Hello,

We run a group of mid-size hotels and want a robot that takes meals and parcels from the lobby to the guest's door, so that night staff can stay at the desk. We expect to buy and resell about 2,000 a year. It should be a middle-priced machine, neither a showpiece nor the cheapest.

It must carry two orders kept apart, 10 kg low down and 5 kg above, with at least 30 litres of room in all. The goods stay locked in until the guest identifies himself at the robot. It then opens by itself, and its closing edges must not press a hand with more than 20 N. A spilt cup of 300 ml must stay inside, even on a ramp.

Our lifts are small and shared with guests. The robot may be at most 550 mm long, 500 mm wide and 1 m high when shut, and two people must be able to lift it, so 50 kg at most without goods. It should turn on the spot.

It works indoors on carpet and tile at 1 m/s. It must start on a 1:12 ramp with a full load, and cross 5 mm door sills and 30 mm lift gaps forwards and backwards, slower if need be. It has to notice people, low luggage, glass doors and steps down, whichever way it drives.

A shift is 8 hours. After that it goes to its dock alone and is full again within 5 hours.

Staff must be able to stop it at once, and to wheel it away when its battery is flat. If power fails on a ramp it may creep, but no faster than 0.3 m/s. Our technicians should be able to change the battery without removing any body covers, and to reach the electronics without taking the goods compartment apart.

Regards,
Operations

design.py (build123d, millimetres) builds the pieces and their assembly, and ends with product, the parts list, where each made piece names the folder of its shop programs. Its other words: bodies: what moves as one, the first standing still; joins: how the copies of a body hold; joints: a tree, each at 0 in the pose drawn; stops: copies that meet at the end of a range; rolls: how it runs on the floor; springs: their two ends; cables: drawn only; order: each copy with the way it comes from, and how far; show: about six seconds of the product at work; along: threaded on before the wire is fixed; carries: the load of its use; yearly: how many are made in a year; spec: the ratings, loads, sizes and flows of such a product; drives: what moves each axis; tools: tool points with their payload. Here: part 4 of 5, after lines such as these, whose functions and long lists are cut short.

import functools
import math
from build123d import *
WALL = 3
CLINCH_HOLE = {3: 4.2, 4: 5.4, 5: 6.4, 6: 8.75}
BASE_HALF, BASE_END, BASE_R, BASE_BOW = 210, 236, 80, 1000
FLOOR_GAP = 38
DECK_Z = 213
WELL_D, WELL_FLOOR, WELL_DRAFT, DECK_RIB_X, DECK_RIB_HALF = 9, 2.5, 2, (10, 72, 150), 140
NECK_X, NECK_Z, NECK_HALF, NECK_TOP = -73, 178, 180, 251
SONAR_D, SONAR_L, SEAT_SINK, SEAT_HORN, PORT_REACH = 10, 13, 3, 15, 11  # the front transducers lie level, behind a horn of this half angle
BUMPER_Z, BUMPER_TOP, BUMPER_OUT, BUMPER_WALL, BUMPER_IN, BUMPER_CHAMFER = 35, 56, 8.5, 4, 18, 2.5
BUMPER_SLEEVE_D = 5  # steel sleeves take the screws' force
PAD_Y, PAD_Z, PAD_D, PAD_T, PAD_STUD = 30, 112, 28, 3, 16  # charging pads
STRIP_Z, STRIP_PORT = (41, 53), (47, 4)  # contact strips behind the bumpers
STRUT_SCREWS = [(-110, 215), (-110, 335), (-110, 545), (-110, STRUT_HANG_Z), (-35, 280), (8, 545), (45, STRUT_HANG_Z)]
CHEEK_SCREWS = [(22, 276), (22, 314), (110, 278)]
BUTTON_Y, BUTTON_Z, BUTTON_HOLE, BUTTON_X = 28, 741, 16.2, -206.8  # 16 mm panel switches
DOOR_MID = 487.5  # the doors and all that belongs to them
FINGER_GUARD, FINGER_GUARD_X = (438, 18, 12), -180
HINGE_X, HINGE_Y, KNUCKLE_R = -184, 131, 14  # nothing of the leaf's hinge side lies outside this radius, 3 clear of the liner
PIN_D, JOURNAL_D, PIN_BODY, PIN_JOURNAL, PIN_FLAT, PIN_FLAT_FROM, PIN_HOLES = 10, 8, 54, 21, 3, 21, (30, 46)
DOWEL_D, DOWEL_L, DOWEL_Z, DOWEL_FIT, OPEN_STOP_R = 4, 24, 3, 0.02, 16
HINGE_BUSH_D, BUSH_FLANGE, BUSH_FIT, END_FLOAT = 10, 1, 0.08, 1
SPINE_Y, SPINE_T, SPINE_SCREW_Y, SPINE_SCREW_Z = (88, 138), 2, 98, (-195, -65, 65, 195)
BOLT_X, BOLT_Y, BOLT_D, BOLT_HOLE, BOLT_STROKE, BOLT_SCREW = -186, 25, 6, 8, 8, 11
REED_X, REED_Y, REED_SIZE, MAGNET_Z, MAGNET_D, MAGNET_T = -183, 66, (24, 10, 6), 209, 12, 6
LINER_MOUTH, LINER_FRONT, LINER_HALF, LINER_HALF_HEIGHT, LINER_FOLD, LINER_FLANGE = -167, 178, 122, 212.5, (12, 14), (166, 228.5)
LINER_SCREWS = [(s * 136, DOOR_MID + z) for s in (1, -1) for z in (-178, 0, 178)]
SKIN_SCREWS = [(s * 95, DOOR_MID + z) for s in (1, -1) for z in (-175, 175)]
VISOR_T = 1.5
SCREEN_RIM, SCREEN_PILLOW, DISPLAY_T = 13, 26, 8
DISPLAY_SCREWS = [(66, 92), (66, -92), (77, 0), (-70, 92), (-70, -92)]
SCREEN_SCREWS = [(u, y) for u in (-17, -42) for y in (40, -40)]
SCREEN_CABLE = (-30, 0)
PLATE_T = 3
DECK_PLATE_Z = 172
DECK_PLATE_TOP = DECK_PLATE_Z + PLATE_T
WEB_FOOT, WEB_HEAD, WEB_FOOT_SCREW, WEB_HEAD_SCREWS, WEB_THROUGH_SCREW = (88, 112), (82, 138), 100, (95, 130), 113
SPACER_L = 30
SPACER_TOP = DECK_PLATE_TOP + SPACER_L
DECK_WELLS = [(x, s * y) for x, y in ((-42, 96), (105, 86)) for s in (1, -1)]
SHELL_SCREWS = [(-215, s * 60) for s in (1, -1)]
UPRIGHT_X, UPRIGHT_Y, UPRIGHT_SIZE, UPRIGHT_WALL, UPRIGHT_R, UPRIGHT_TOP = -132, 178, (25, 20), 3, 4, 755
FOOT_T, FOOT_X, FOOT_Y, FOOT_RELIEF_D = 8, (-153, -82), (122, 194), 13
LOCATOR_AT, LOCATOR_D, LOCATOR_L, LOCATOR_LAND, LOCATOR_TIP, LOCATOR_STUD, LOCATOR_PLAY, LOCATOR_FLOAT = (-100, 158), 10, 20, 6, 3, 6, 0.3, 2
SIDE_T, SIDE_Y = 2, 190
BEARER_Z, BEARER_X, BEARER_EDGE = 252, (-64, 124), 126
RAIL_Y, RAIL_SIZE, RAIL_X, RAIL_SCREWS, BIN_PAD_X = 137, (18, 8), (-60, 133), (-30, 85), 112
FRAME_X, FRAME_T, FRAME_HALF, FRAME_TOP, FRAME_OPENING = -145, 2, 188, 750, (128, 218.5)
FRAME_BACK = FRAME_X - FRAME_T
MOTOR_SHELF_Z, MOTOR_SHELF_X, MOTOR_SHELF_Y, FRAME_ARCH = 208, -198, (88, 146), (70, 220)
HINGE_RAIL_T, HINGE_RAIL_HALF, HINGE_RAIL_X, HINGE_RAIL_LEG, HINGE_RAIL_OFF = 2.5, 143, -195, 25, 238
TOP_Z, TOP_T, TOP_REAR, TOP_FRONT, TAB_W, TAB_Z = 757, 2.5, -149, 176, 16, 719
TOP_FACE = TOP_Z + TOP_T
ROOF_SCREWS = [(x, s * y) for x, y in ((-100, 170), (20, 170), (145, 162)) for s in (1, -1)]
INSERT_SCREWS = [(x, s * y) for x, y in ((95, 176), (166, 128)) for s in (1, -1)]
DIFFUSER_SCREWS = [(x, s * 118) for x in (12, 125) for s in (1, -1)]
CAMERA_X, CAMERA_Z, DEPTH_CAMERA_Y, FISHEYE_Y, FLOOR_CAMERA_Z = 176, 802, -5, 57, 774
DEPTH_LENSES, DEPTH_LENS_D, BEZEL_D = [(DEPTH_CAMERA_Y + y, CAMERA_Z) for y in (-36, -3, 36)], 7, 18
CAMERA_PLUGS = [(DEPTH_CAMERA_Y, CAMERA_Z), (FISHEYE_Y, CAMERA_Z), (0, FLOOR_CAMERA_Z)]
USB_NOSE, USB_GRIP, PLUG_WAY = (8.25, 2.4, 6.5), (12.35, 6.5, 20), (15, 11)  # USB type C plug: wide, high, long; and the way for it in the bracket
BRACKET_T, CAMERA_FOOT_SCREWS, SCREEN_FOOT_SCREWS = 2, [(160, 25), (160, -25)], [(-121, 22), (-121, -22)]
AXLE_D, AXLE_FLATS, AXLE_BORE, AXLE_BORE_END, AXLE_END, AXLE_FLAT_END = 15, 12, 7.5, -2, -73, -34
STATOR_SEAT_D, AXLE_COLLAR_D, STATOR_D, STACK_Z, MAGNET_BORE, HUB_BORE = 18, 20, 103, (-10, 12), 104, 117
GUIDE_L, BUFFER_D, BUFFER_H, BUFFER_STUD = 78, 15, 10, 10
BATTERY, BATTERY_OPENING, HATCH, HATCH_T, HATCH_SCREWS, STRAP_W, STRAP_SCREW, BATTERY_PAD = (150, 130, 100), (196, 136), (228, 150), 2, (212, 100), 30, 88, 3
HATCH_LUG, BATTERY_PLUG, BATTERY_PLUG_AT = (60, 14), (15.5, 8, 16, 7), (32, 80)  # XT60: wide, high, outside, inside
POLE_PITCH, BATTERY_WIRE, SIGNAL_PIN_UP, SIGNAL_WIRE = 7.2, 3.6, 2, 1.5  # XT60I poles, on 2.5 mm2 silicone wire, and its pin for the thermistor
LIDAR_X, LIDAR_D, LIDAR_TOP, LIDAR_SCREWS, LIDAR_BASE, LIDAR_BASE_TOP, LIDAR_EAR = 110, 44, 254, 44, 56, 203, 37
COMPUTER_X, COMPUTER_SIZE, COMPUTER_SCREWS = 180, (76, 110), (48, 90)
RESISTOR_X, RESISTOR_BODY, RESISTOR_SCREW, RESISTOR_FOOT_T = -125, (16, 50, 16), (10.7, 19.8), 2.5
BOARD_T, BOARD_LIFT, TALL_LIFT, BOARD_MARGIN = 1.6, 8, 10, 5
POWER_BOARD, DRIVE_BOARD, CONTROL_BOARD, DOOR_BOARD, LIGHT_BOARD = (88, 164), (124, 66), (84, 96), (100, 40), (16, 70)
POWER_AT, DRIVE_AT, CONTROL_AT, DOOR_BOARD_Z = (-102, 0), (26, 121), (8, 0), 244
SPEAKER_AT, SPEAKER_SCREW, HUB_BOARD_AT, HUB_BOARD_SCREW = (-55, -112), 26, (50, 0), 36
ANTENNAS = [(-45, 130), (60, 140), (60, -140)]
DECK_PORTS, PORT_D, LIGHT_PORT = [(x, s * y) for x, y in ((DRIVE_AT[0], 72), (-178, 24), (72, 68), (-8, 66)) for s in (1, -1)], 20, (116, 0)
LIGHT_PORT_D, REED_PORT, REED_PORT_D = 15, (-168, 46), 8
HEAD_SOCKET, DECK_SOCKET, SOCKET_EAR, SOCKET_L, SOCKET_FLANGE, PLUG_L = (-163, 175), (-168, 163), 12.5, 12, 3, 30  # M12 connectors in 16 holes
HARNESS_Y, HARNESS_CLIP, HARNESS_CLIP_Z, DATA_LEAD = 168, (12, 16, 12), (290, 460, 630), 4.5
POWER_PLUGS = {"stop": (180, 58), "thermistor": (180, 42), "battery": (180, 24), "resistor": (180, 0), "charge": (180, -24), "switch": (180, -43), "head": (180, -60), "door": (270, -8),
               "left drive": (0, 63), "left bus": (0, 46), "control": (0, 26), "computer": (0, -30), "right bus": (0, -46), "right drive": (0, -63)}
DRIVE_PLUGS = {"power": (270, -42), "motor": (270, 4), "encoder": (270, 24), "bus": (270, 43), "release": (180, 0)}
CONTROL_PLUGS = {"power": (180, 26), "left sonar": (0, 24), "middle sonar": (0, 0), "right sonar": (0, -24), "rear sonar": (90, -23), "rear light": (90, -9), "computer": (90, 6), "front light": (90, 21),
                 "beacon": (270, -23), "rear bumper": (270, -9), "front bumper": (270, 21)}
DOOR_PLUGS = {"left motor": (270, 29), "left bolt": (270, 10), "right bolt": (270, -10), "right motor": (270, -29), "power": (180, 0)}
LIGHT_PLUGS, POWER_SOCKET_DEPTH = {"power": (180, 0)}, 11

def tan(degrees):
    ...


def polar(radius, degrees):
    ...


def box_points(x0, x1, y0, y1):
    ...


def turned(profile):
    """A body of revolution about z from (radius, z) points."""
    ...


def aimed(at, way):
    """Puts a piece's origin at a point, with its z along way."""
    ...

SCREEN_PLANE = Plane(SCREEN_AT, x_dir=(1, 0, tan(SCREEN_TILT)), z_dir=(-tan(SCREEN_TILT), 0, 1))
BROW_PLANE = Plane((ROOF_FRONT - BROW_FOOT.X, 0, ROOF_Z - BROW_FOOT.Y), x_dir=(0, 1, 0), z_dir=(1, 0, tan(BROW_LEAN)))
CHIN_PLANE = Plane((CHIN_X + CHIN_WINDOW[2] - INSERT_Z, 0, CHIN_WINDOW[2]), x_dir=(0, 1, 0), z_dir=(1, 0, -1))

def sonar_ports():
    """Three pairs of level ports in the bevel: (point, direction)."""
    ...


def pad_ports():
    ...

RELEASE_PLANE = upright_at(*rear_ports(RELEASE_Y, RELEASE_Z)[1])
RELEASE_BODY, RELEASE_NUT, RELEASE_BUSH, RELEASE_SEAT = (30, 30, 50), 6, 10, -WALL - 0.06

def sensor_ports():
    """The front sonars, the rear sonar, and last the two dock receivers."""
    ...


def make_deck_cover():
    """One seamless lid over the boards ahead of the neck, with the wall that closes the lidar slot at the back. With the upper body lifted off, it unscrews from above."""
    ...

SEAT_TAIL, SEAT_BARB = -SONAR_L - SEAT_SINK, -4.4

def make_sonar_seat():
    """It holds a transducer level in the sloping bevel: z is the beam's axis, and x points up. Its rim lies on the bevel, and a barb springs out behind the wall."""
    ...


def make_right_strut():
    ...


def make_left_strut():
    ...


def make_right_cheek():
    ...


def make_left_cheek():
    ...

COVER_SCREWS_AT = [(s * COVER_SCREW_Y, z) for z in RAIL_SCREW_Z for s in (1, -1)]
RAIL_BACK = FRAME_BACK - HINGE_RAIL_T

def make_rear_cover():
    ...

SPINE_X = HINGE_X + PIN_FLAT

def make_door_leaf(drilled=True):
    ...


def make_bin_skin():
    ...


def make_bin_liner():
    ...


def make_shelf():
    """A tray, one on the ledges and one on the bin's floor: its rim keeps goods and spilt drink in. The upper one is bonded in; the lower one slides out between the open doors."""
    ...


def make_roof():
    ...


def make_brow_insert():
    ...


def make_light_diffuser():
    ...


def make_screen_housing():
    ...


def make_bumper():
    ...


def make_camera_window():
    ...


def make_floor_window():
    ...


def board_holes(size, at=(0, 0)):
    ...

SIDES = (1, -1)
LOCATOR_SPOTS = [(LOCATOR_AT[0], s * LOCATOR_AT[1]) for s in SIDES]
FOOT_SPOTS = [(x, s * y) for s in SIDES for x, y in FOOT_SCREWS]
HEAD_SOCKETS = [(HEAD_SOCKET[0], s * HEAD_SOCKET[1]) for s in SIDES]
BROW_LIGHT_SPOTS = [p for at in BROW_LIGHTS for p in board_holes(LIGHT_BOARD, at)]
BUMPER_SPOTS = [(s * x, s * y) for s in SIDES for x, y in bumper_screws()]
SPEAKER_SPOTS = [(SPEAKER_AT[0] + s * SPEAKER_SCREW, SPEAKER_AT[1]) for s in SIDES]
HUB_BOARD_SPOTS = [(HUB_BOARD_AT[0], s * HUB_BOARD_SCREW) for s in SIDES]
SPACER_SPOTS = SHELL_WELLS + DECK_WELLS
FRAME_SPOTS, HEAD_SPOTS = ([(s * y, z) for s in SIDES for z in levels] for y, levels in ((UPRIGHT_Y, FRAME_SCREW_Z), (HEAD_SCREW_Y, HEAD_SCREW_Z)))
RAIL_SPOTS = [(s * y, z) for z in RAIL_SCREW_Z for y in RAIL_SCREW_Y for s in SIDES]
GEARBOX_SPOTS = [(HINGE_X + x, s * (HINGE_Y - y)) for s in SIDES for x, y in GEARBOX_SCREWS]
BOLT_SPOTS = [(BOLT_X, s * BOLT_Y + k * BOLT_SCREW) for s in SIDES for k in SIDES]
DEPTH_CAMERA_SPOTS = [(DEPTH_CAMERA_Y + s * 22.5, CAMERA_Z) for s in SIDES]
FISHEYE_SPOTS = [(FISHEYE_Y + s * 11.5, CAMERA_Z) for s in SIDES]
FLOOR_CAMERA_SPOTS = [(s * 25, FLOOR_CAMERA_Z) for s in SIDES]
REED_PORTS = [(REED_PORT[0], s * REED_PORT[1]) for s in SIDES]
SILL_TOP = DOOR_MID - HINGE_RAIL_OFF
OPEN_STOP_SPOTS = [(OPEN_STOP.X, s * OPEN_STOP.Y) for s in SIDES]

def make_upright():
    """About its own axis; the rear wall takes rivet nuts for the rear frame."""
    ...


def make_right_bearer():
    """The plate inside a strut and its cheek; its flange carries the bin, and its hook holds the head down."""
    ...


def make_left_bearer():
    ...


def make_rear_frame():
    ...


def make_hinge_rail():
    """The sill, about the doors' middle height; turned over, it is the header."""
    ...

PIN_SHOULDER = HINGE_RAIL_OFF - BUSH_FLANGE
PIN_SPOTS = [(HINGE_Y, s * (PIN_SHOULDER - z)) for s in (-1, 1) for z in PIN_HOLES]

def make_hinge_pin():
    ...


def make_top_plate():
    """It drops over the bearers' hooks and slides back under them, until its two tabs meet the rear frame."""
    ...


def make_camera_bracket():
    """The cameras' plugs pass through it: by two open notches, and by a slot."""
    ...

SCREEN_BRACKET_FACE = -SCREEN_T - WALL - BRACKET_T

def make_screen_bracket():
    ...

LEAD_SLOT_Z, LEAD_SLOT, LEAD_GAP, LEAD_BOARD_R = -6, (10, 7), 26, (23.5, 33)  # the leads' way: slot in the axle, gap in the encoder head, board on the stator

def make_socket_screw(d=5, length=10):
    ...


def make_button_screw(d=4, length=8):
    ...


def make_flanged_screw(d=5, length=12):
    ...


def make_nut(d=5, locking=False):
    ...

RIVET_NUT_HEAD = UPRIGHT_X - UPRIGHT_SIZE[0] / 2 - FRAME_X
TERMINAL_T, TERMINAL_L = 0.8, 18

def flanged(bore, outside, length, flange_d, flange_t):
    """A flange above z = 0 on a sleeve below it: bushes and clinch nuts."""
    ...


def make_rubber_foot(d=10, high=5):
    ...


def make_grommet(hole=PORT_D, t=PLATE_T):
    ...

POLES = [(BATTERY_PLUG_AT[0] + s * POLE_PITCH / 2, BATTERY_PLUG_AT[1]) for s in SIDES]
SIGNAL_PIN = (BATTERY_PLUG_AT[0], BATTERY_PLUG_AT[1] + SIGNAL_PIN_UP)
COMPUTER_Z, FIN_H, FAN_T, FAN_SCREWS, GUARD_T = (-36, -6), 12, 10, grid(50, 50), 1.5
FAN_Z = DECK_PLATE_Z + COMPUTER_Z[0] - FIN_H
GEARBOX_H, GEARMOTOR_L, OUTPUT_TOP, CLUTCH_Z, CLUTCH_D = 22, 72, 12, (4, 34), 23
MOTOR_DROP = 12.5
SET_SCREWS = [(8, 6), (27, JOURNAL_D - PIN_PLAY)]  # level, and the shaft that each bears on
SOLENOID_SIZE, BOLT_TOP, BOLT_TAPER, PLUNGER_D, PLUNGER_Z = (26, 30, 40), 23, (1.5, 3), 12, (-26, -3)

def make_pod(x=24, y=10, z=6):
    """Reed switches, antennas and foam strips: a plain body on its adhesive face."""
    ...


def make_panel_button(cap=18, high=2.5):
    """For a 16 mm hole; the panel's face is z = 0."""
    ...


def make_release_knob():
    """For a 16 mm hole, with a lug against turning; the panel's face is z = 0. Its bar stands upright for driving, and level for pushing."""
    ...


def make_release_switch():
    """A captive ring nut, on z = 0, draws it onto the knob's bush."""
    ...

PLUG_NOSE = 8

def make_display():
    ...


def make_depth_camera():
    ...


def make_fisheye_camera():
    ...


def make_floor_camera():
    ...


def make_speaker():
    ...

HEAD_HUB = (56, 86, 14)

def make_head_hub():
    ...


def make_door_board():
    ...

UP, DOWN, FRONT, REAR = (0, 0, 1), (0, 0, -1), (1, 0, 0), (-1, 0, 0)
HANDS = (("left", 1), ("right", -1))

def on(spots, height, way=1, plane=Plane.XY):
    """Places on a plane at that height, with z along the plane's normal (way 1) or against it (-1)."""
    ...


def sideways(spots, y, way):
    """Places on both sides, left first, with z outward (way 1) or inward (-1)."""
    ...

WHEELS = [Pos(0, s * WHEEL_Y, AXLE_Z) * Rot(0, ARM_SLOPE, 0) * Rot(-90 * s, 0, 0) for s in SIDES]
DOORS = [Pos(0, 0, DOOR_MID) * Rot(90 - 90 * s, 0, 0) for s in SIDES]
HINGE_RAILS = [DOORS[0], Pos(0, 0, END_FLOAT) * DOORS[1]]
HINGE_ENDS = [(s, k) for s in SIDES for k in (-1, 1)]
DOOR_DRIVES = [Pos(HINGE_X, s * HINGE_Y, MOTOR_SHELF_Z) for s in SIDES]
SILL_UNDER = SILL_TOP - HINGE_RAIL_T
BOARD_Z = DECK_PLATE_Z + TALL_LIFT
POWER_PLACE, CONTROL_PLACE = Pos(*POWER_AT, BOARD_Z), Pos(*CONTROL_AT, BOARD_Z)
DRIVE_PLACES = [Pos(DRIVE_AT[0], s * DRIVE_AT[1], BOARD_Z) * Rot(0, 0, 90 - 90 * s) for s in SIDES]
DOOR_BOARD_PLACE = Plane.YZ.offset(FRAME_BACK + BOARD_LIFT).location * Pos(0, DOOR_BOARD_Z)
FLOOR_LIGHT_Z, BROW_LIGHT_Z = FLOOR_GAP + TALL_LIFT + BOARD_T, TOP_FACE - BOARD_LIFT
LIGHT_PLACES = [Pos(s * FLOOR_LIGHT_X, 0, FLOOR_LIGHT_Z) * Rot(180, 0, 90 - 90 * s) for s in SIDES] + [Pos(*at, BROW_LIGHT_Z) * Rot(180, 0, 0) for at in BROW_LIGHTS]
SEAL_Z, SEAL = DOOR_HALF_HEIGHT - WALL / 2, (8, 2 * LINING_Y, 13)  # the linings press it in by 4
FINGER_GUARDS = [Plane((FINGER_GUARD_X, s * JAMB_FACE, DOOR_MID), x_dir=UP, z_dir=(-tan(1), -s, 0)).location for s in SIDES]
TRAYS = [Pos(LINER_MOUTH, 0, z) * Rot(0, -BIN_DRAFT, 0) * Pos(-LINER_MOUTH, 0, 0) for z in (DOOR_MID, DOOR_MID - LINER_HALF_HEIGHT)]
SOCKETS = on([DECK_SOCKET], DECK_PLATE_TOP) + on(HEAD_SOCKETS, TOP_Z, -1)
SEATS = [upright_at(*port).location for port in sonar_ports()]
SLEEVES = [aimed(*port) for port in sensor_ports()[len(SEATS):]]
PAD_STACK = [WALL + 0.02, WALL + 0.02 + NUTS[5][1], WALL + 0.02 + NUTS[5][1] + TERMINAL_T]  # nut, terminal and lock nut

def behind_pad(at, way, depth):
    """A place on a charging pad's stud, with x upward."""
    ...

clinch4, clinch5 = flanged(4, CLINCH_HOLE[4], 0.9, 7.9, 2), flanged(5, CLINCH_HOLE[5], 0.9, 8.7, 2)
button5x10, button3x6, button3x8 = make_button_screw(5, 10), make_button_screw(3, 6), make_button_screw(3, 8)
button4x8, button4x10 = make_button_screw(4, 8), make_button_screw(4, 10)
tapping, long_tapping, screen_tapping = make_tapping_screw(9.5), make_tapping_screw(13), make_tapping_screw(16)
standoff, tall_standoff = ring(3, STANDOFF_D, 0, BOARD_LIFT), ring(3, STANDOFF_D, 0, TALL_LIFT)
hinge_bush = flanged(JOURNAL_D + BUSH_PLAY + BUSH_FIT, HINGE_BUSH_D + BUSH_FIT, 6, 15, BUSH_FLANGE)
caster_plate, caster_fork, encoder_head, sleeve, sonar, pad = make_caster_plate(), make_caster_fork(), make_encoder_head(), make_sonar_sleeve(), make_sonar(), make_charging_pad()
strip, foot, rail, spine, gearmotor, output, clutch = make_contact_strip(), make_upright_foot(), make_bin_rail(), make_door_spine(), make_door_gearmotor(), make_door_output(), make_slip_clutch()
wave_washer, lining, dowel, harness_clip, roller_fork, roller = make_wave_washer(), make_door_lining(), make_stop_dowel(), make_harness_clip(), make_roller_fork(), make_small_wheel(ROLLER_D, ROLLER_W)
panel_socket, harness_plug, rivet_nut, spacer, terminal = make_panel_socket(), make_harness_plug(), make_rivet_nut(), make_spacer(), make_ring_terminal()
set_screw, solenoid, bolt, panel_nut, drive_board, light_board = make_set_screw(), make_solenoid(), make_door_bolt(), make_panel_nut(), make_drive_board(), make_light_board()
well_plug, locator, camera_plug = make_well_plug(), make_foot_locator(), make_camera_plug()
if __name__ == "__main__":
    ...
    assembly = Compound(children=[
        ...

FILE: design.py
        *[place * make_sonar_seat() for place in SEATS],  # Sonar seat
        *[place * sleeve for place in SLEEVES],  # Sonar sleeve
        *[place * sonar for place in [seat * Pos(0, 0, -SEAT_SINK) for seat in SEATS] + SLEEVES[:2]],  # Sonar
        *[place * sonar for place in SLEEVES[2:]],  # Dock receiver
        RELEASE_PLANE.location * make_release_knob(),  # Release knob-1
        RELEASE_PLANE.offset(RELEASE_SEAT).location * make_release_switch(),  # Release switch-1
        *[aimed(*port) * pad for port in pad_ports()],  # Charging pad
        *[behind_pad(*port, PAD_STACK[0]) * make_nut() for port in pad_ports()],  # Pad nut
        *[behind_pad(*port, PAD_STACK[1]) * terminal for port in pad_ports()],  # Pad terminal
        *[behind_pad(*port, PAD_STACK[2]) * make_nut(locking=True) for port in pad_ports()],  # Pad lock nut
        *[Rot(0, 0, angle) * strip for angle in (0, 180)],  # Contact strip
        *[place * button4x10 for place in on(SHELL_SCREWS, NECK_Z)],  # Shell rear screw
        make_deck_cover(),  # Deck cover-1
        *[place * button4x8 for place in on(SPACER_SPOTS, SPACER_TOP + WELL_FLOOR)],  # Cover screw
        *[place * well_plug for place in on(DECK_WELLS, DECK_Z)],  # Well plug
        *[Rot(0, 0, angle) * make_bumper() for angle in (0, 180)],  # Bumper
        *[place * flanged(3.2, BUMPER_SLEEVE_D, FLOOR_GAP - BUMPER_Z, 9, 1) for place in on(BUMPER_SPOTS, BUMPER_Z, -1)],  # Bumper sleeve
        *[place * button3x8 for place in on(BUMPER_SPOTS, BUMPER_Z - 1, -1)],  # Bumper screw
        # side frames
        *[Pos(UPRIGHT_X, s * UPRIGHT_Y, 0) * make_upright() for s in SIDES],  # Upright
        *[place * rivet_nut for place in on(FRAME_SPOTS, FRAME_X + RIVET_NUT_HEAD, -1, Plane.YZ)],  # Rivet nut
        *[Pos(0, 0, DECK_PLATE_TOP + FOOT_T / 2) * Rot(90 - 90 * s, 0, 0) * foot for s in SIDES],  # Upright foot
        *[place * locator for place in on(LOCATOR_SPOTS, DECK_PLATE_TOP)],  # Foot locator
        make_left_bearer(),  # Left bearer-1
        make_right_bearer(),  # Right bearer-1
        *[place * make_flanged_screw(5, 12) for x, y in FOOT_SPOTS for place in on([(x, y)], DECK_PLATE_Z - PLATE_T * (x == -WEB_THROUGH_SCREW), -1)],  # Foot screw
        *[Pos(0, s * RAIL_Y, BEARER_Z - RAIL_SIZE[1] / 2) * rail for s in SIDES],  # Bin rail
        *[place * button4x10 for place in on([(x, s * RAIL_Y) for s in SIDES for x in RAIL_SCREWS], BEARER_Z + SIDE_T)],  # Rail screw
        *[place * make_rubber_foot(16, 6) for place in on([(BIN_PAD_X, s * RAIL_Y) for s in SIDES], BEARER_Z + SIDE_T, -1)],  # Bin pad
        make_left_strut(),  # Left strut-1
        make_right_strut(),  # Right strut-1
        *[place * tapping for place in sideways(STRUT_SCREWS, SIDE_Y - SIDE_T, -1)],  # Strut screw
        make_left_cheek(),  # Left cheek-1
        make_right_cheek(),  # Right cheek-1
        *[place * tapping for place in sideways(CHEEK_SCREWS, SIDE_Y - SIDE_T, -1)],  # Cheek screw
        # bin
        make_rear_frame(),  # Rear frame-1
        *[place * clinch4 for place in on(RAIL_SPOTS + COVER_SCREWS_AT, FRAME_X, 1, Plane.YZ)],  # Frame nut
        *[place * make_button_screw(4, 12) for place in on(FRAME_SPOTS, FRAME_BACK, -1, Plane.YZ)],  # Frame screw
        make_bin_liner(),  # Bin liner-1
        *[place * long_tapping for place in on(LINER_SCREWS, FRAME_X, 1, Plane.YZ)],  # Liner screw
        make_bin_skin(),  # Bin skin-1
        *[place * long_tapping for place in on(SKIN_SCREWS, LINER_FRONT - WALL, -1, Plane.YZ)],  # Skin screw
        *[place * make_shelf() for place in TRAYS],  # Shelf
        *[Pos(LINER_MOUTH, 0, DOOR_MID + k * SEAL_Z) * Rot(0, -90, 0) * make_pod(*SEAL) for k in SIDES],  # Door seal
        *[place * standoff for place in on(board_holes(DOOR_BOARD, (0, DOOR_BOARD_Z)), FRAME_BACK, 1, Plane.YZ)],  # Door board standoff
        DOOR_BOARD_PLACE * make_door_board(),  # Door board-1
        *[place * button3x6 for place in on(board_holes(DOOR_BOARD, (0, DOOR_BOARD_Z)), FRAME_BACK + BOARD_LIFT + BOARD_T, 1, Plane.YZ)],  # Door board screw
        *[Pos(FRAME_BACK, s * HARNESS_Y, z) * harness_clip for s in SIDES for z in HARNESS_CLIP_Z],  # Harness clip
        # doors
        *[place * make_hinge_rail() for place in HINGE_RAILS],  # Hinge rail
        *[place * button4x8 for place in on(RAIL_SPOTS, RAIL_BACK, -1, Plane.YZ)],  # Hinge rail screw
        *[aimed((HINGE_X, s * HINGE_Y, DOOR_MID + k * HINGE_RAIL_OFF + END_FLOAT * (k > 0)), (0, 0, -k)) * hinge_bush for s, k in HINGE_ENDS],  # Hinge bush
        *[rail_place * place * flanged(6, CLINCH_HOLE[6], 0.9, 11, 4) for rail_place in HINGE_RAILS for place in on(OPEN_STOP_SPOTS, -HINGE_RAIL_OFF - HINGE_RAIL_T, -1)],  # Door stop nut
        *[rail_place * place * make_socket_screw(6, 6) for rail_place in HINGE_RAILS for place in on(OPEN_STOP_SPOTS, -HINGE_RAIL_OFF)],  # Door stop
        *[place * make_door_leaf() for place in DOORS],  # Door leaf
        *[place * lining for place in DOORS],  # Door lining
        *[place * spine for place in DOORS],  # Door spine
        *[door * place * long_tapping for door in DOORS for place in on([(SPINE_SCREW_Y, z) for z in SPINE_SCREW_Z], SPINE_X + SPINE_T, 1, Plane.YZ)],  # Spine screw
        *[Pos(HINGE_X, s * HINGE_Y, DOOR_MID + k * PIN_SHOULDER) * Rot(90 + 90 * k, 0, 0) * make_hinge_pin() for s, k in HINGE_ENDS],  # Hinge pin
        *[aimed((HINGE_X, s * (HINGE_Y - PIN_D / 2), DOOR_MID + k * (PIN_SHOULDER - DOWEL_Z)), (0, s, 0)) * dowel for s, k in HINGE_ENDS],  # Stop dowel
        *[door * place * button3x8 for door in DOORS for place in on(PIN_SPOTS, SPINE_X + SPINE_T, 1, Plane.YZ)],  # Pin screw
        *[place * turned(box_points(0, MAGNET_D / 2, 0, MAGNET_T)) for place in on([(s * REED_Y, DOOR_MID - MAGNET_Z) for s in SIDES], HINGE_X - MAGNET_T, 1, Plane.YZ)],  # Door magnet
        *[place * Rot(0, 0, 90 - 90 * s) * gearmotor for place, s in zip(DOOR_DRIVES, SIDES)],  # Door gearmotor
        *[place * output for place in DOOR_DRIVES],  # Door output
        *[place * button3x6 for place in on(GEARBOX_SPOTS, MOTOR_SHELF_Z + FRAME_T)],  # Gearmotor screw
        *[place * clutch for place in DOOR_DRIVES],  # Slip clutch
        *[place * aimed((-6 - d / 2, 0, z), REAR) * set_screw for place in DOOR_DRIVES for z, d in SET_SCREWS],  # Clutch screw
        *[Pos(BOLT_X, s * BOLT_Y, SILL_UNDER) * solenoid for s in SIDES],  # Solenoid
        *[Pos(BOLT_X, s * BOLT_Y, SILL_UNDER) * bolt for s in SIDES],  # Door bolt
        *[place * button3x6 for place in on(BOLT_SPOTS, SILL_TOP)],  # Solenoid screw
        *[Pos(REED_X, s * REED_Y, SILL_TOP) * make_pod(*REED_SIZE) for s in SIDES],  # Reed switch
        *[place * make_grommet(REED_PORT_D, HINGE_RAIL_T) for place in on(REED_PORTS, SILL_UNDER)],  # Sill grommet
        make_rear_cover(),  # Rear cover-1
        *[place * make_flanged_screw(4, 10) for place in on(COVER_SCREWS_AT, RAIL_BACK - WALL, -1, Plane.YZ)],  # Rear cover screw
        *[place * make_pod(*FINGER_GUARD) for place in FINGER_GUARDS],  # Finger guard
        aimed((BUTTON_X, BUTTON_Y, BUTTON_Z), REAR) * make_panel_button(24, 14),  # Stop button-1
        aimed((BUTTON_X, -BUTTON_Y, BUTTON_Z), REAR) * make_panel_button(12.9, 3),  # Power switch-1
        *[place * panel_nut for place in on([(s * BUTTON_Y, BUTTON_Z) for s in SIDES], BUTTON_X + WALL, 1, Plane.YZ)],  # Panel nut
        # head
        make_top_plate(),  # Top plate-1
        *[place * clinch4 for place in on(HEAD_SPOTS, FRAME_X + TOP_T, 1, Plane.YZ)],  # Head nut
        *[place * button4x8 for place in on(HEAD_SPOTS, FRAME_BACK, -1, Plane.YZ)],  # Head screw
        Pos(*LIGHT_PORT, TOP_Z) * make_grommet(LIGHT_PORT_D, TOP_T),  # Head grommet-1
        make_camera_bracket(),  # Camera bracket-1
        *[place * clinch4 for place in on(CAMERA_FOOT_SCREWS, TOP_FACE + BRACKET_T)],  # Camera bracket nut
        *[place * button4x8 for place in on(CAMERA_FOOT_SCREWS, TOP_Z, -1)],  # Camera bracket screw
        make_depth_camera(),  # Depth camera-1
        make_fisheye_camera(),  # Fisheye camera-1
        make_floor_camera(),  # Floor camera-1
        *[place * button3x6 for place in on(DEPTH_CAMERA_SPOTS + FISHEYE_SPOTS + FLOOR_CAMERA_SPOTS, CAMERA_X - BRACKET_T, -1, Plane.YZ)],  # Camera screw
        *[Pos(CAMERA_X, *at) * camera_plug for at in CAMERA_PLUGS],  # Camera plug
        Pos(*SPEAKER_AT, TOP_FACE) * make_speaker(),  # Speaker-1
        Pos(*HUB_BOARD_AT, TOP_FACE) * make_head_hub(),  # Head hub-1
        *[place * button3x8 for place in on(SPEAKER_SPOTS + HUB_BOARD_SPOTS, TOP_Z, -1)],  # Head unit screw
        *[Pos(*at, TOP_FACE) * make_pod(44, 14, 8) for at in ANTENNAS],  # Antenna
        *[place * standoff for place in on(BROW_LIGHT_SPOTS, TOP_FACE, -1)],  # Brow light standoff
        *[place * button3x6 for place in on(BROW_LIGHT_SPOTS, BROW_LIGHT_Z - BOARD_T, -1)],  # Brow light screw
        make_brow_insert(),  # Brow insert-1
        CHIN_PLANE.offset(-WALL - VISOR_T).location * make_floor_window(),  # Floor window-1
        *[place * tapping for place in on(INSERT_SCREWS, TOP_FACE)],  # Insert screw
        make_light_diffuser(),  # Light diffuser-1
        *[place * long_tapping for place in on(DIFFUSER_SCREWS, TOP_FACE)],  # Diffuser screw
        make_roof(),  # Roof-1

        BROW_PLANE.offset(-VISOR_T).location * make_camera_window(),  # Camera window-1
        BROW_PLANE.location * Pos(FISHEYE_Y, CAMERA_Z) * flanged(BEZEL_D - 2, BEZEL_D - 0.1, VISOR_T, BEZEL_D + 2, 0.6),  # Lens bezel-1
        *[place * long_tapping for place in on(ROOF_SCREWS, TOP_Z, -1)],  # Roof screw
        SCREEN_PLANE.location * make_screen_housing(),  # Screen housing-1
        SCREEN_PLANE.location * make_display(),  # Display-1
        *[place * button3x6 for place in on(DISPLAY_SCREWS, -DISPLAY_T - WALL, -1, SCREEN_PLANE)],  # Display screw
        make_screen_bracket(),  # Screen bracket-1
        *[place * clinch4 for place in on(SCREEN_FOOT_SCREWS, TOP_FACE + BRACKET_T)],  # Screen bracket nut
        *[place * screen_tapping for place in on(SCREEN_SCREWS, SCREEN_BRACKET_FACE, -1, SCREEN_PLANE)],  # Screen screw
        *[place * button4x8 for place in on(SCREEN_FOOT_SCREWS, TOP_Z, -1)],  # Screen bracket screw
        # the harness's plugs, at the deck and under the head
        *[place * panel_socket for place in SOCKETS[:2]],  # Data socket
        SOCKETS[2] * panel_socket,  # Panel socket-1
        *[place * panel_nut for place in on([DECK_SOCKET], DECK_PLATE_Z, -1) + on(HEAD_SOCKETS, TOP_FACE)],  # Socket nut
        *[place * Pos(0, 0, SOCKET_FLANGE) * harness_plug for place in SOCKETS[:2]],  # Data plug
        SOCKETS[2] * Pos(0, 0, SOCKET_FLANGE) * harness_plug,  # Harness plug-1
    ])


# ================================================================ product
def many(name, count, first=1):
    return [f"{name}-{k}" for k in range(first, first + count)]


def side(s, name, count=1):
    """The left (s = 1) or right (-1) copies of a piece that has count on each side."""
    return many(name, count, 1 if s > 0 else count + 1)


def one(s, name):
    return side(s, name)[0]


def put(copies, way=None, travel=60):
    copies = [copies] if isinstance(copies, str) else copies
    return {"put": copies, "from": list(way), "travel": travel} if way else {"put": copies}


def group(name, *steps):
    return {"group": name, "steps": list(steps)}


def made(material, finish, **more):
    return {"material": material, "finish": finish, **more}


def bought(name, finish, grams, material="steel", **more):
    return {"bought": name, "finish": finish, "material": material, "grams": grams, **more}


def tapped(d, spots, start, end, plane=Plane.XY, male=False, pitch=None):
    return [{"male": male, "d": d, "pitch": pitch or {3: 0.5, 4: 0.7, 5: 0.8}[d], "from": list(plane.from_local_coords((*spot, start))), "to": list(plane.from_local_coords((*spot, end)))} for spot in spots]


def socket(place, size, plugs, name, reach=0):
    """A point at a socket on a board's edge, or reach out in front of it."""
    angle, along = plugs[name]
    out = polar(1, angle)
    across = Vector(abs(out.Y), abs(out.X)) * along
    return (place * Pos(Vector(out.X * size[0] / 2, out.Y * size[1] / 2, BOARD_T + 3) + across + out * (reach or -5))).position


def cable(d, *points, finish="black rubber", end_on=None, last=0):
    """Straight runs between points, with round bends; the last so many points may lie on another body."""
    points = [Vector(*p) for p in points]
    legs = [b - a for a, b in zip(points, points[1:])]
    through = [(points[0], legs[0])]
    for k, (corner, a, b) in enumerate(zip(points[1:], legs, legs[1:])):
        room = min(a.length * (0.95 if k == 0 else 0.49), b.length * (0.95 if k == len(legs) - 2 else 0.49))
        reach = min(4 * d * max(tan(a.get_angle(b) / 2), 0.4), room)
        through += [(corner - a.normalized() * reach, a), (corner + b.normalized() * reach, b)]
    through.append((points[-1], legs[-1]))
    return {"d": d, "finish": finish, "through": [[end_on if k >= len(through) - last else "frame", list(at), list(way.normalized())] for k, (at, way) in enumerate(through)]}


power = functools.partial(socket, POWER_PLACE, POWER_BOARD, POWER_PLUGS)
control = functools.partial(socket, CONTROL_PLACE, CONTROL_BOARD, CONTROL_PLUGS)
door_plug = functools.partial(socket, DOOR_BOARD_PLACE, DOOR_BOARD, DOOR_PLUGS)
LOW_RUN, HIGH_RUN, UNDER_RUN, HEAD_RUN = BOARD_Z + BOARD_T + 3, 199, 150, TOP_FACE + 25  # levels at which cables run
# Three cores of 0.75 mm2 and the sensors' lead: size, colour, place in the axle's bore, level at which each leaves the slot, and its pad on the stator's board
MOTOR_LEADS = [(1.8, "yellow", (-2, -1.1), -5.5, -6), (1.8, "green", (0, -1.1), -5.5, -2), (1.8, "blue", (2, -1.1), -5.5, 2), (2.5, "black", (0, 1.4), -3, 6)]


def wheel_cables(hand, s):
    drive = functools.partial(socket, DRIVE_PLACES[s < 0], DRIVE_BOARD, DRIVE_PLUGS)
    inside = lambda *point: (WHEELS[s < 0] * Pos(*point)).position
    port, arm, leads = Vector(DECK_PORTS[s < 0]), f"{hand} arm", []
    for k, (d, colour, (x, y), level, pad) in enumerate(MOTOR_LEADS):
        plug, shift = ("motor", Vector(s * 3.5 * (k - 1), 0)) if k < 3 else ("encoder", Vector())
        down = port + (s * 2.5 * (k - 1.5), 0)
        start = [drive(plug, -POWER_SOCKET_DEPTH) + shift, (*list(down)[:2], LOW_RUN)] if k < 3 else [drive(plug), drive(plug, 10), (*list(down)[:2], LOW_RUN)]
        loop = [(down.X, down.Y, UNDER_RUN), (down.X + 22, s * 76, 122), inside(x, y, AXLE_END - 30) + Vector(2, 0, 22), inside(x, y, AXLE_END - 30)]
        motor = [inside(x, y, AXLE_END - 3), inside(x, y, level), inside(x, -19, level), inside(pad, -LEAD_BOARD_R[0] - 2.5, STACK_Z[0])]
        leads.append(cable(d, *start, *loop, *motor, finish=f"{colour} rubber", end_on=arm, last=9))
    leads.append(cable(1.2, inside(8, -LEAD_BOARD_R[0] - 1.5, STACK_Z[0]), inside(8, -21, -4), inside(LEAD_GAP / 2, -20.5, -4), end_on=arm, last=4))
    for way, colour in ((1, "red"), (-1, "black")):
        feed, end = power(f"{hand} drive", -POWER_SOCKET_DEPTH) + Vector(0, way * 2.5), drive("power", -POWER_SOCKET_DEPTH) + Vector(-s * way * 2.5, 0)
        leads.append(cable(3, feed, (end.X, feed.Y, LOW_RUN), end, finish=f"{colour} rubber"))
    # the right board is turned about, so that its bus socket is the near one
    over = [(x, y, LOW_RUN + 8) for x, y in ([(-32, 78), (drive("bus").X - 14, 70)] if s > 0 else [(-42, -68)])]
    return leads + [cable(3, power(f"{hand} bus"), power(f"{hand} bus", 10), *over, drive("bus", 12), drive("bus"), finish="blue rubber")]


def door_cables(hand, s):
    motor, bolt = door_plug(f"{hand} motor"), door_plug(f"{hand} bolt")
    motor_end, under = Vector(HINGE_X, s * (HINGE_Y - GEARMOTOR_L), MOTOR_SHELF_Z - MOTOR_DROP), 210
    return [cable(3, motor, (motor.X, motor.Y, under), (-160, motor.Y + s * 6, motor_end.Z + 4), (HINGE_X, s * 40, motor_end.Z), motor_end),
            cable(2, bolt, (bolt.X, bolt.Y, under), (-156, bolt.Y, under), (-160, s * BOLT_Y, 232), (BOLT_X + SOLENOID_SIZE[0] / 2, s * BOLT_Y, 232)),
            cable(1.5, bolt, (bolt.X, bolt.Y, under), (*REED_PORTS[s < 0], under), (*REED_PORTS[s < 0], SILL_TOP + 6), (-161, s * REED_Y, SILL_TOP + 3), (REED_X + REED_SIZE[0] / 2, s * REED_Y, SILL_TOP + 3))]


CLIP_X, HEAD_PLUG_END = FRAME_BACK - HARNESS_CLIP[0] / 2, TOP_Z - SOCKET_FLANGE - PLUG_L


def past_the_door_motor(s, dy, z):
    return [(-160, s * 105, z), (CLIP_X, s * 140, z), (CLIP_X, s * (HARNESS_Y + dy), z)]


def up_the_frame(s, dy):
    """Through the clips behind a corner of the rear frame."""
    return [(CLIP_X, s * (HARNESS_Y + dy), z) for z in (HARNESS_CLIP_Z[0] - 35, HARNESS_CLIP_Z[-1] + 30)]


def to_head_plug(s):
    return [*up_the_frame(s, 2.4), *((*HEAD_SOCKETS[s < 0], z) for z in (HEAD_PLUG_END - 25, HEAD_PLUG_END))]


def from_head_socket(s, dx=0):
    x, y = HEAD_SOCKETS[s < 0]
    return [(x + dx, y, TOP_Z + SOCKET_L), (x + dx, y, HEAD_RUN), (-120 + dx, s * 125, HEAD_RUN)]


def rearward(name, s, dx):
    """From the control board down through its port, and back under the deck."""
    x, y = DECK_PORTS[6 + (s < 0)]
    return [control(name), (x + dx, y, LOW_RUN), (x + dx, y, UNDER_RUN)]


def rear_sensor_cables():
    leads = []
    for k, (at, way) in enumerate(sensor_ports()[len(sonar_ports()):]):
        name, s = ("rear sonar", 1) if k < 2 else ("beacon", -1)
        start = rearward(name, s, -4 + 1.8 * (k % 2))
        leads.append(cable(1.5, *start, (-192, start[-1][1], UNDER_RUN), at - way * 35, at - way * 13, finish="grey rubber"))
    return leads


def sonar_cables():
    leads = []
    for k, (at, way) in enumerate(sonar_ports()):
        name, y = ("right sonar", "middle sonar", "left sonar")[k // 2], math.copysign(38, at.Y)
        leads.append(cable(1.5, control(name), control(name, 12), (72, y, LOW_RUN), (145, y, LOW_RUN), at + way * (SEAT_TAIL - 16), at + way * SEAT_TAIL, finish="grey rubber"))
    return leads


def release_cables():
    """From each drive board over the deck, down through a port, and back to the push-mode switch."""
    leads = []
    for s, place, turn_x in zip(SIDES, DRIVE_PLACES, (-58, 124)):
        plug, (x, y), up = socket(place, DRIVE_BOARD, DRIVE_PLUGS, "release"), DECK_PORTS[6 + (s < 0)], -6 * s
        y += 4.5 * s
        behind, back = (RELEASE_PLANE.from_local_coords((up, 0, RELEASE_SEAT - RELEASE_BODY[2] - reach)) for reach in (36, 0))
        leads.append(cable(4.5, plug, (turn_x, plug.Y, plug.Z), (turn_x, y, HIGH_RUN), (x, y, HIGH_RUN), (x, y, behind.Z), (behind.X + 35 * (s < 0), y, behind.Z), behind, back, finish="orange rubber"))
    return leads


def light(k, reach=0):
    return socket(LIGHT_PLACES[k], LIGHT_BOARD, LIGHT_PLUGS, "power", reach)


HUB_REAR, HUB_FRONT, HUB_Z = HUB_BOARD_AT[0] - HEAD_HUB[0] / 2, HUB_BOARD_AT[0] + HEAD_HUB[0] / 2, TOP_FACE + 8
COMPUTER_SIDE, COMPUTER_PLUG_Z = COMPUTER_SIZE[1] / 2, DECK_PLATE_Z - 26
REAR_PORT, FRONT_PORT = DECK_PORTS[2], DECK_PORTS[4]
on_screen = lambda depth: SCREEN_PLANE.from_local_coords((*SCREEN_CABLE, -depth))

BATTERY_PINS, BATTERY_LOOP = [Vector(BATTERY_PLUG[3] - BATTERY[0] / 2, y, FLOOR_GAP + z) for y, z in (*POLES, SIGNAL_PIN)], (-120, 64)
terminal_end = lambda port, reach=0: (behind_pad(*port, PAD_STACK[1] + TERMINAL_T / 2) * Pos(TERMINAL_L + reach, 0)).position

# Supply rails
#   25.9 V, 20 A: the battery (7 cells, own protection), by its plug and two leads to the power board's main fuse; its thermistor reaches that board's controller by the plug's third pin.
#     A 1 milliohm shunt behind that fuse carries all that enters or leaves the pack, and the controller counts the charge from it.
#   Charge, 6 A: the dock is a 29.4 V constant-current, constant-voltage charger, which also feeds the robot while it charges. The pads feed the pack through a fuse, a switch, a shunt and a diode; the controller senses the pads,
#     and opens the switch when the pack's own current has tapered to 0.4 A or the pack is outside 0 to 45 C. The waiting robot then lives on its pack, and charges again at 90%.
#   25.9 V drives, 2 x 3 A running and 2 x 7 A at most (the drives limit it, so peak torque is for low speed): through the 30 A relay and a 10 A fuse each, on 1.5 mm2 leads.
#     A resistor fills the capacitors first; the controller reads the rail back, closes the relay only when it is full, and refuses to run if it stays up after a stop.
#     Above 30.5 V a comparator switches the brake resistor in, so that a full pack takes no braking current.
#   25.9 V doors, 2 A (one bolt is pulled at a time): through the same relay and a fuse of its own, by the door lead to the door board.
#   12 V, 3 A: converter on the power board, turned on by the power switch; it feeds the computer and its fan, and by the right harness the head hub.
#   5 V, 2 A: second converter; it feeds the brow lamps.
#   25.9 V control, 0.4 A: from the power switch to the control board, which makes 12 V for the sonars' senders, 5 V for their receivers and the floor lamps, and 3.3 V for the dock receivers.
# Loads and inputs
#   Hub motors, 5 A rated and 12 A peak in the phases: a three-phase bridge on each drive board, by three cores through the axle. Encoders and Hall sensors: the same board, by the black lead.
#     One timer drives all six gates, with its dead time, and the controller's comparators shut it off at 15 A in any leg.
#     The drives speed up at 0.6 m/s2 at most, and take sills at 0.5 m/s and a lift's gap at 0.6. That start on a ramp of 1 in 12 comes to 1.4 m/s2;
#   Stop button, two break contacts: one drops the power board's relay at once, the other, by the blue leads, two changeover relays on each drive board.
#     At rest these part the motor from its bridge and short its phases, so the wheels also brake when the robot is off or a fuse or the pack has cut out:
#     350 N s/m, which lets 55 kg creep at 0.1 m/s on a ramp of 1 in 12. Like other robots of its kind, it has no friction brake.
#   Push-mode switch, six poles, by an orange lead to each drive board: it opens the short, with no need of power, so that the robot can be wheeled away, and it opens the relays' coils, so that it cannot drive.
#   Door gearmotors with their encoders, and the bolts: two bridges and two switches on the door board. Reed switches and the bolts' own switches: its inputs, on the bolt plugs.
#     A door homes on its lugs at each closing, and the robot leaves only when both bolts report that they are shot.
#   Sonars, dock receivers, contact strips and floor lamps: the control board, which reaches the other boards by CAN and the computer by a serial lead.
#     Each sender gets bursts of 24 V peak to peak from a bridge; each echo is amplified 600 times, filtered at 40 kHz and rectified.
#   Lidar and fan: the computer. Cameras, display, speaker and antennas: the head hub, whose USB 3 lead (5 Gbit/s, 1.4 m in all) runs down the left harness to the computer.
#     The three cameras take 0.4 Gbit/s of it at 640 x 480 and 30 Hz; the display draws its own pictures, and takes only commands.
# Sockets that carry different voltages differ in series or in their number of pins. The boards' plugs, and the ties in the base, are left out
cables = [
    # the battery's leads hang in a loop, so that the pack comes down far enough to unplug it
    *[cable(d, pin, (BATTERY_LOOP[0], pin.Y, pin.Z), (BATTERY_LOOP[0], y, BATTERY_LOOP[1]), (REAR_PORT[0], y, BATTERY_LOOP[1]), (REAR_PORT[0], y, LOW_RUN), *end, finish=f"{colour} rubber")
      for pin, (d, colour, y, end) in zip(BATTERY_PINS, [*((BATTERY_WIRE, colour, REAR_PORT[1] + dy, [power("battery", -POWER_SOCKET_DEPTH) + Vector(0, dy)]) for colour, dy in (("red", POLE_PITCH / 2), ("black", -POLE_PITCH / 2))),
                                                         (SIGNAL_WIRE, "white", REAR_PORT[1], [power("thermistor", 10), power("thermistor")])])],
    *[cable(3, terminal_end(port), terminal_end(port, 16), (REAR_PORT[0], -REAR_PORT[1] + dy, 150), (REAR_PORT[0], -REAR_PORT[1] + dy, LOW_RUN), power("charge", -POWER_SOCKET_DEPTH) + Vector(0, dy), finish=colour)
      for port, dy, colour in zip(pad_ports(), (2.5, -2.5), ("red rubber", "black rubber"))],
    *[lead for hand, s in HANDS for lead in wheel_cables(hand, s) + door_cables(hand, s)],
    *[cable(2.5, power("resistor", -POWER_SOCKET_DEPTH) + Vector(0, 4 * s), power("resistor", 10) + Vector(0, 4 * s), (REAR_PORT[0] + 4, s * 21, LOW_RUN), (REAR_PORT[0] + 4, s * 21, UNDER_RUN), (RESISTOR_X - 20, s * 58, UNDER_RUN + 6),
            (RESISTOR_X, s * 58, DECK_PLATE_Z - RESISTOR_BODY[2] / 2), (RESISTOR_X, s * (RESISTOR_BODY[1] / 2 + 10), DECK_PLATE_Z - RESISTOR_BODY[2] / 2), finish="white rubber") for s in SIDES],
    cable(3, power("control"), control("power")),
    cable(3, power("computer", -POWER_SOCKET_DEPTH), power("computer", 10), (-36, -58, HIGH_RUN), (FRONT_PORT[0] - 2, -FRONT_PORT[1] + 2, HIGH_RUN), (FRONT_PORT[0] - 2, -FRONT_PORT[1] + 2, COMPUTER_PLUG_Z),
          (COMPUTER_X - 20, -78, COMPUTER_PLUG_Z), (COMPUTER_X - 20, -COMPUTER_SIDE, COMPUTER_PLUG_Z)),
    cable(2.5, control("computer"), control("computer", 12), (FRONT_PORT[0] - 2, FRONT_PORT[1] - 2, LOW_RUN), (FRONT_PORT[0] - 2, FRONT_PORT[1] - 2, COMPUTER_PLUG_Z),
          (COMPUTER_X - 25, 74, COMPUTER_PLUG_Z), (COMPUTER_X - 25, COMPUTER_SIDE, COMPUTER_PLUG_Z), finish="grey rubber"),
    cable(3, (LIDAR_X, 0, DECK_PLATE_Z), (LIDAR_X, 0, COMPUTER_PLUG_Z), (COMPUTER_X - COMPUTER_SIZE[0] / 2, 0, COMPUTER_PLUG_Z)),
    cable(1.5, *((COMPUTER_X + 15, y, z) for y, z in ((30, FAN_Z - FAN_T / 2), (68, FAN_Z - FAN_T / 2), (68, COMPUTER_PLUG_Z), (COMPUTER_SIDE, COMPUTER_PLUG_Z))), finish="red rubber"),
    *release_cables(),
    *sonar_cables(),
    *rear_sensor_cables(),
    cable(2, control("front light"), control("front light", 9), (FRONT_PORT[0] + 3, FRONT_PORT[1], LOW_RUN), (FRONT_PORT[0] + 3, FRONT_PORT[1], 155), (110, 58, 75), (120, 0, light(0).Z + 12), light(0, 9), light(0)),
    cable(2, control("front bumper"), control("front bumper", 22), (FRONT_PORT[0] + 2, -FRONT_PORT[1] - 3, LOW_RUN), (FRONT_PORT[0] + 2, -FRONT_PORT[1] - 3, 155), (110, -58, 80), (135, -10, 66), (205, 0, 62),
          (218, 0, STRIP_PORT[0]), (BASE_END + 1, 0, STRIP_PORT[0])),
    cable(2, *rearward("rear light", 1, 3), (-100, 66, UNDER_RUN), (-105, 0, 75), (-115, 0, light(1).Z + 8), light(1, 12), light(1)),
    cable(2, *rearward("rear bumper", -1, 3), (-186, -66, UNDER_RUN), (-205, 0, 62), (-218, 0, STRIP_PORT[0]), (-BASE_END - 1, 0, STRIP_PORT[0])),
    cable(4, power("door"), power("door", 18), (-120, -96, 222), (door_plug("power").X, -78, DOOR_BOARD_Z), door_plug("power"), finish="red rubber"),
    # the stop button's and the power switch's leads plug onto their backs, and stay outside the head
    *[cable(d, power(name), power(name, 14), *past_the_door_motor(s, -2.4, LOW_RUN + 6), *up_the_frame(s, -2.4), (-158, s * 158, 715), (-160, s * 150, TOP_Z - 3), (-160, s * 62, TOP_Z - 3), (-156, s * BUTTON_Y, BUTTON_Z), (BUTTON_X + 30, s * BUTTON_Y, BUTTON_Z),
            finish="yellow rubber") for name, d, s in (("stop", 3.5, 1), ("switch", 2.5, -1))],
    # USB 3: from the computer to the deck's socket, up the left harness, and from the head's socket to the hub
    cable(DATA_LEAD, (COMPUTER_X - 5, COMPUTER_SIDE, COMPUTER_PLUG_Z), (COMPUTER_X - 5, 88, COMPUTER_PLUG_Z), (DECK_SOCKET[0], 88, COMPUTER_PLUG_Z), (*DECK_SOCKET, COMPUTER_PLUG_Z), (*DECK_SOCKET, DECK_PLATE_TOP - SOCKET_L), finish="grey rubber"),
    cable(DATA_LEAD, *((*DECK_SOCKET, DECK_PLATE_TOP + SOCKET_FLANGE + PLUG_L + z) for z in (0, 15)), *to_head_plug(1), finish="grey rubber"),
    cable(DATA_LEAD, *from_head_socket(1), (-100, 85, HEAD_RUN - 6), (-20, 75, HUB_Z), (-20, 25, HUB_Z), (HUB_REAR, 25, HUB_Z), finish="grey rubber"),
    # 12 V and the brow lamps' pair: up the right harness, and from the head's socket to the hub and the lamps
    cable(4.5, power("head"), power("head", 14), *past_the_door_motor(-1, 2.4, LOW_RUN), *to_head_plug(-1), finish="red rubber"),
    cable(3, *from_head_socket(-1), (-100, -78, HEAD_RUN - 6), (-20, -72, HUB_Z), (-20, -25, HUB_Z), (HUB_REAR, -25, HUB_Z), finish="red rubber"),
    *[cable(1.5, *from_head_socket(-1, 3 + 2 * k), (-80, -146, HUB_Z), (0, -108, HUB_Z), (LIGHT_PORT[0], -60, HUB_Z),
            (LIGHT_PORT[0], LIGHT_PORT[1] + 2 - 4 * k, HUB_Z), (LIGHT_PORT[0], LIGHT_PORT[1] + 2 - 4 * k, light(2 + k).Z), light(2 + k, 26), light(2 + k)) for k in (0, 1)],
    *[cable(4, (HUB_FRONT, y0, HUB_Z), (HUB_FRONT + 14, y0, HUB_Z), *((CAMERA_X - USB_GRIP[2] - reach, *at) for reach in (16, 0))) for y0, at in zip((-20, 30, 16), CAMERA_PLUGS)],
    cable(4, (HUB_REAR, 0, HUB_Z), (-70, 0, HUB_Z), on_screen(62), on_screen(DISPLAY_T)),
    cable(2, (HUB_REAR, -38, HUB_Z), (5, -38, HUB_Z), (0, -100, HUB_Z + 5), (SPEAKER_AT[0] + 11, SPEAKER_AT[1], TOP_FACE + 14)),
    *[cable(1.2, (HUB_BOARD_AT[0] + dx, math.copysign(HEAD_HUB[1] / 2, y), HUB_Z), (HUB_BOARD_AT[0] + dx, math.copysign(65, y), HUB_Z), (x, y * 0.75, TOP_FACE + 4), (x, y - math.copysign(7, y), TOP_FACE + 4)) for (x, y), dx in zip(ANTENNAS, (-12, 10, 10))],
]

GREY, ORANGE, POWDER = "#c9c4ba plastic", "#f55a0a plastic", "dark grey paint"
STEEL, SHEET_ALUMINIUM = "mild steel S235", "aluminium 5052-H32"
MADE = {
    **{name: made("PC-ABS", GREY) for name in ("Base shell", "Deck cover", "Left strut", "Right strut", "Left cheek", "Right cheek", "Rear cover", "Door leaf", "Door lining", "Roof", "Screen housing")},
    "Bin skin": made("ABS", "#f55a0a paint"), "Brow insert": made("ABS", ORANGE), "Bin liner": made("ABS", "#8d8d8d plastic"), "Shelf": made("ABS", "#8d8d8d plastic"),
    "Light diffuser": made("PC", "#2b1670 plastic"), "Camera window": made("acrylic", "black plastic"), "Floor window": made("acrylic", "black plastic"),
    "Caster fairing": made("ABS", "black plastic"), "Bumper": made("TPE", "black rubber"), "Tyre": made("rubber NR", "black rubber"), "Sonar seat": made("rubber EPDM", "black rubber"),
    "Chassis plate": made("structural steel S355", POWDER),  # its overhanging ends are the casters' springs
    **{name: made(STEEL, POWDER) for name in ("Chassis web", "Caster bridge", "Battery hatch", "Battery strap", "Upright", "Upright foot", "Left bearer", "Right bearer", "Rear frame")},
    **{name: made(STEEL, "zinc steel") for name in ("Hinge rail", "Door spine", "Camera bracket", "Screen bracket", "Axle clamp")},
    **{name: made(SHEET_ALUMINIUM, "aluminium") for name in ("Deck plate", "Lidar plate", "Top plate")},
    "Bin rail": made("aluminium 6063-T6", "aluminium"), "Swing arm": made("aluminium 6061-T6", "aluminium"), "Spring guide": made("aluminium 6061-T6", "aluminium"),
    "Hub": made("aluminium A380", "aluminium"), "Hub cover": made("aluminium A380", "#d5d0c4 paint"), "Axle": made("steel C45", "blackened steel"),
    "Pivot pin": made("stainless steel 303", "stainless steel"), "Hinge pin": made("stainless steel 303", "stainless steel"), "Wheel spring": made("spring steel", "blackened steel"),
    "Charging pad": made("brass C360", "nickel", threads=tapped(5, [(0, 0)], -2, -PAD_STUD, male=True)),
    **{name: made("FR4", "green") for name in ("Power board", "Drive board", "Control board", "Door board", "Light board")},
}
# Machine screws and the studs of buffers and locating pins go in with medium thread lock.
STANDARD = {
    "ISO7380 M5x10": ("Web screw", "Bridge screw", "Caster screw"), "ISO4762 M5x10": ("Deck screw",), "ISO7380 M5x12": ("Guide screw",), "ISO4762 M5x20": ("Clamp screw",),
    "ISO4762 M6x6": ("Door stop",),
    "ISO7380 M4x8": ("Roller screw", "Strap screw", "Hatch screw", "Spacer screw", "Cover screw", "Hinge rail screw", "Head screw", "Camera bracket screw", "Screen bracket screw"),
    "ISO7380 M4x10": ("Computer screw", "Lidar plate screw", "Shell rear screw", "Rail screw"), "ISO7380 M4x12": ("Frame screw",), "ISO7380 M3x10": ("Hub screw",),
    "ISO7380 M3x16": ("Fan screw",), "ISO7380 M3x8": ("Lidar screw", "Bumper screw", "Pin screw", "Head unit screw", "Resistor screw"),
    "ISO7380 M3x6": ("Deck board screw", "Floor light screw", "Door board screw", "Gearmotor screw", "Solenoid screw", "Camera screw", "Brow light screw", "Display screw", "Fairing screw"),
    "TAPPING 3.5x9.5": ("Strut screw", "Cheek screw", "Insert screw"), "TAPPING 3.5x16": ("Screen screw",),
    "TAPPING 3.5x13": ("Liner screw", "Skin screw", "Spine screw", "Diffuser screw", "Roof screw"),
    "ISO4026 M4x6": ("Clutch screw",), "ISO4032 M5": ("Pad nut",), "ISO7040 M5": ("Pad lock nut",), "ISO10511 M4": ("Buffer nut",), "DIN6799 8": ("Pivot clip",),
    "CLINCH M6": ("Door stop nut",), "CLINCH M5": ("Web nut", "Bridge nut"), "CLINCH M3": ("Resistor nut",),
    "CLINCH M4": ("Chassis nut", "Deck nut", "Strap nut", "Frame nut", "Head nut", "Camera bracket nut", "Screen bracket nut"),
    "STANDOFF M3x8": ("Door board standoff", "Brow light standoff"), "STANDOFF M3x10": ("Deck standoff", "Floor light standoff"),
    "BEARING 6002": ("Bearing inner ring", "Bearing outer ring"), "FOOT 16x6": ("Bin pad",), "MAGNET 12x6": ("Door magnet",),
}
CASTER, ROLLER = "swivel caster 50 x 20, polyurethane, ball race, 40 kg", "fixed roller 30 x 20 in its fork"
GEARMOTOR, SOLENOID = "DC motor 24 V 5 W with worm gearbox 46 x 32, 10 rpm, 1.2 N m rated, 2.5 N m stalled, and Hall encoder", "solenoid bolt 24 V 25 W at 10% duty, 15 N over a stroke of 8, spring return, with position switch and manual release"
WHEEL_MOTOR = "frameless outer-rotor motor 117 x 24, 24 V 95 W, 5 N m at 180 rpm, 1 N m/A, 10 pole pairs, with Hall sensors"
PANEL_THREAD = tapped(16, [(0, 0)], 0, -14, male=True, pitch=1)
SOCKET_THREADS = tapped(16, [(0, 0)], 0, -SOCKET_L, male=True, pitch=1) + tapped(12, [(0, 0)], SOCKET_FLANGE, SOCKET_FLANGE - PLUG_NOSE - 1, pitch=1)
PLUG_THREAD = tapped(12, [(0, 0)], 0, -PLUG_NOSE, male=True, pitch=1)
UNITS = {
    "Caster plate": bought(CASTER, "zinc steel", 90), "Caster fork": bought(CASTER, "zinc steel", 75), "Caster wheel": bought(CASTER, "dark grey rubber", 45, "polyurethane"),
    "Roller fork": bought(ROLLER, "zinc steel", 25), **{name: bought(ROLLER, "dark grey rubber", 15, "polyurethane") for name in ("Nose roller", "Tail roller")},
    "Pivot bush": bought("flanged plain bush 10 x 12 x 15, bore E10 when pressed in", "dark grey plastic", 1, "acetal"),
    "Hinge bush": bought("flanged plain bush 8 x 10 x 7, bore E10 when pressed in", "white plastic", 0.5, "acetal"),
    **{name: bought("rubber buffer 15 x 10 with stud M4 x 10", "black rubber", 4, "rubber", threads=tapped(4, [(0, 0)], 0, -BUFFER_STUD, male=True)) for name in ("Bump stop", "Droop buffer")},
    "Rivet nut": bought("blind rivet nut M4, thin head, for a 6 hole", "zinc steel", 1, threads=tapped(4, [(0, 0)], -3, -8), set=True),
    "Spacer": bought("hexagon spacer M4 x 30, female at both ends", "zinc steel", 8, threads=tapped(4, [(0, 0)], 0, 9) + tapped(4, [(0, 0)], SPACER_L, SPACER_L - 9)),
    **{name: bought(f"flanged button head screw ISO 7380-2 M{d} x {length}, 10.9", "zinc steel", grams, threads=tapped(d, [(0, 0)], 0, -length, male=True))
       for name, d, length, grams in (("Foot screw", 5, 12, 3.2), ("Rear cover screw", 4, 10, 1.7))},
    "Foot locator": bought("hardened locating pin 10 x 20 with a long taper and an M5 stud", "blackened steel", 9, threads=tapped(5, [(0, 0)], 0, LOCATOR_STUD, male=True)),
    "Well plug": bought("tapered rubber blanking plug 9.8 x 3.3", "#c9c4ba rubber", 0.3, "rubber EPDM"),
    "Bumper sleeve": bought("flanged sleeve 3.2 x 5 x 3", "zinc steel", 0.7), "Pad terminal": bought("ring terminal M5 for 1.5 mm2", "tin", 1, "copper"),
    "Battery plug": bought("XT60I plug, 30 A, with signal pin", "yellow plastic", 4, "plastic"),
    "Stator": bought(WHEEL_MOTOR, "copper", 1050), "Magnet ring": bought(WHEEL_MOTOR, "steel", 380),
    "Encoder head": bought("magnetic encoder read head 5 V, 1024 lines", "green plastic", 8, "plastic"), "Encoder ring": bought("magnetic encoder ring 41 x 33.5", "black plastic", 5, "ferrite"),
    "Shaft seal": bought("lip seal 15 x 24 x 5", "black rubber", 3, "rubber NBR"), "Grommet": bought("cable grommet 16 for a 20 hole", "black rubber", 2, "rubber"),
    "Lead bush": bought("silicone cable bush for a 10 x 7 slot", "black rubber", 0.2, "silicone"),
    "Wave washer": bought("wave washer 15.4 x 20.4 x 0.35 for a 6002 bearing, preset, 1 high when free, 85 N at 0.5", "steel", 0.3, "spring steel", flexible=True),
    "Stop dowel": bought("hardened dowel pin ISO 8734 4 m6 x 24", "steel", 2.4),
    "Brake resistor": bought("aluminium-housed resistor 4.7 ohm 50 W", "gold", 32, "aluminium"),
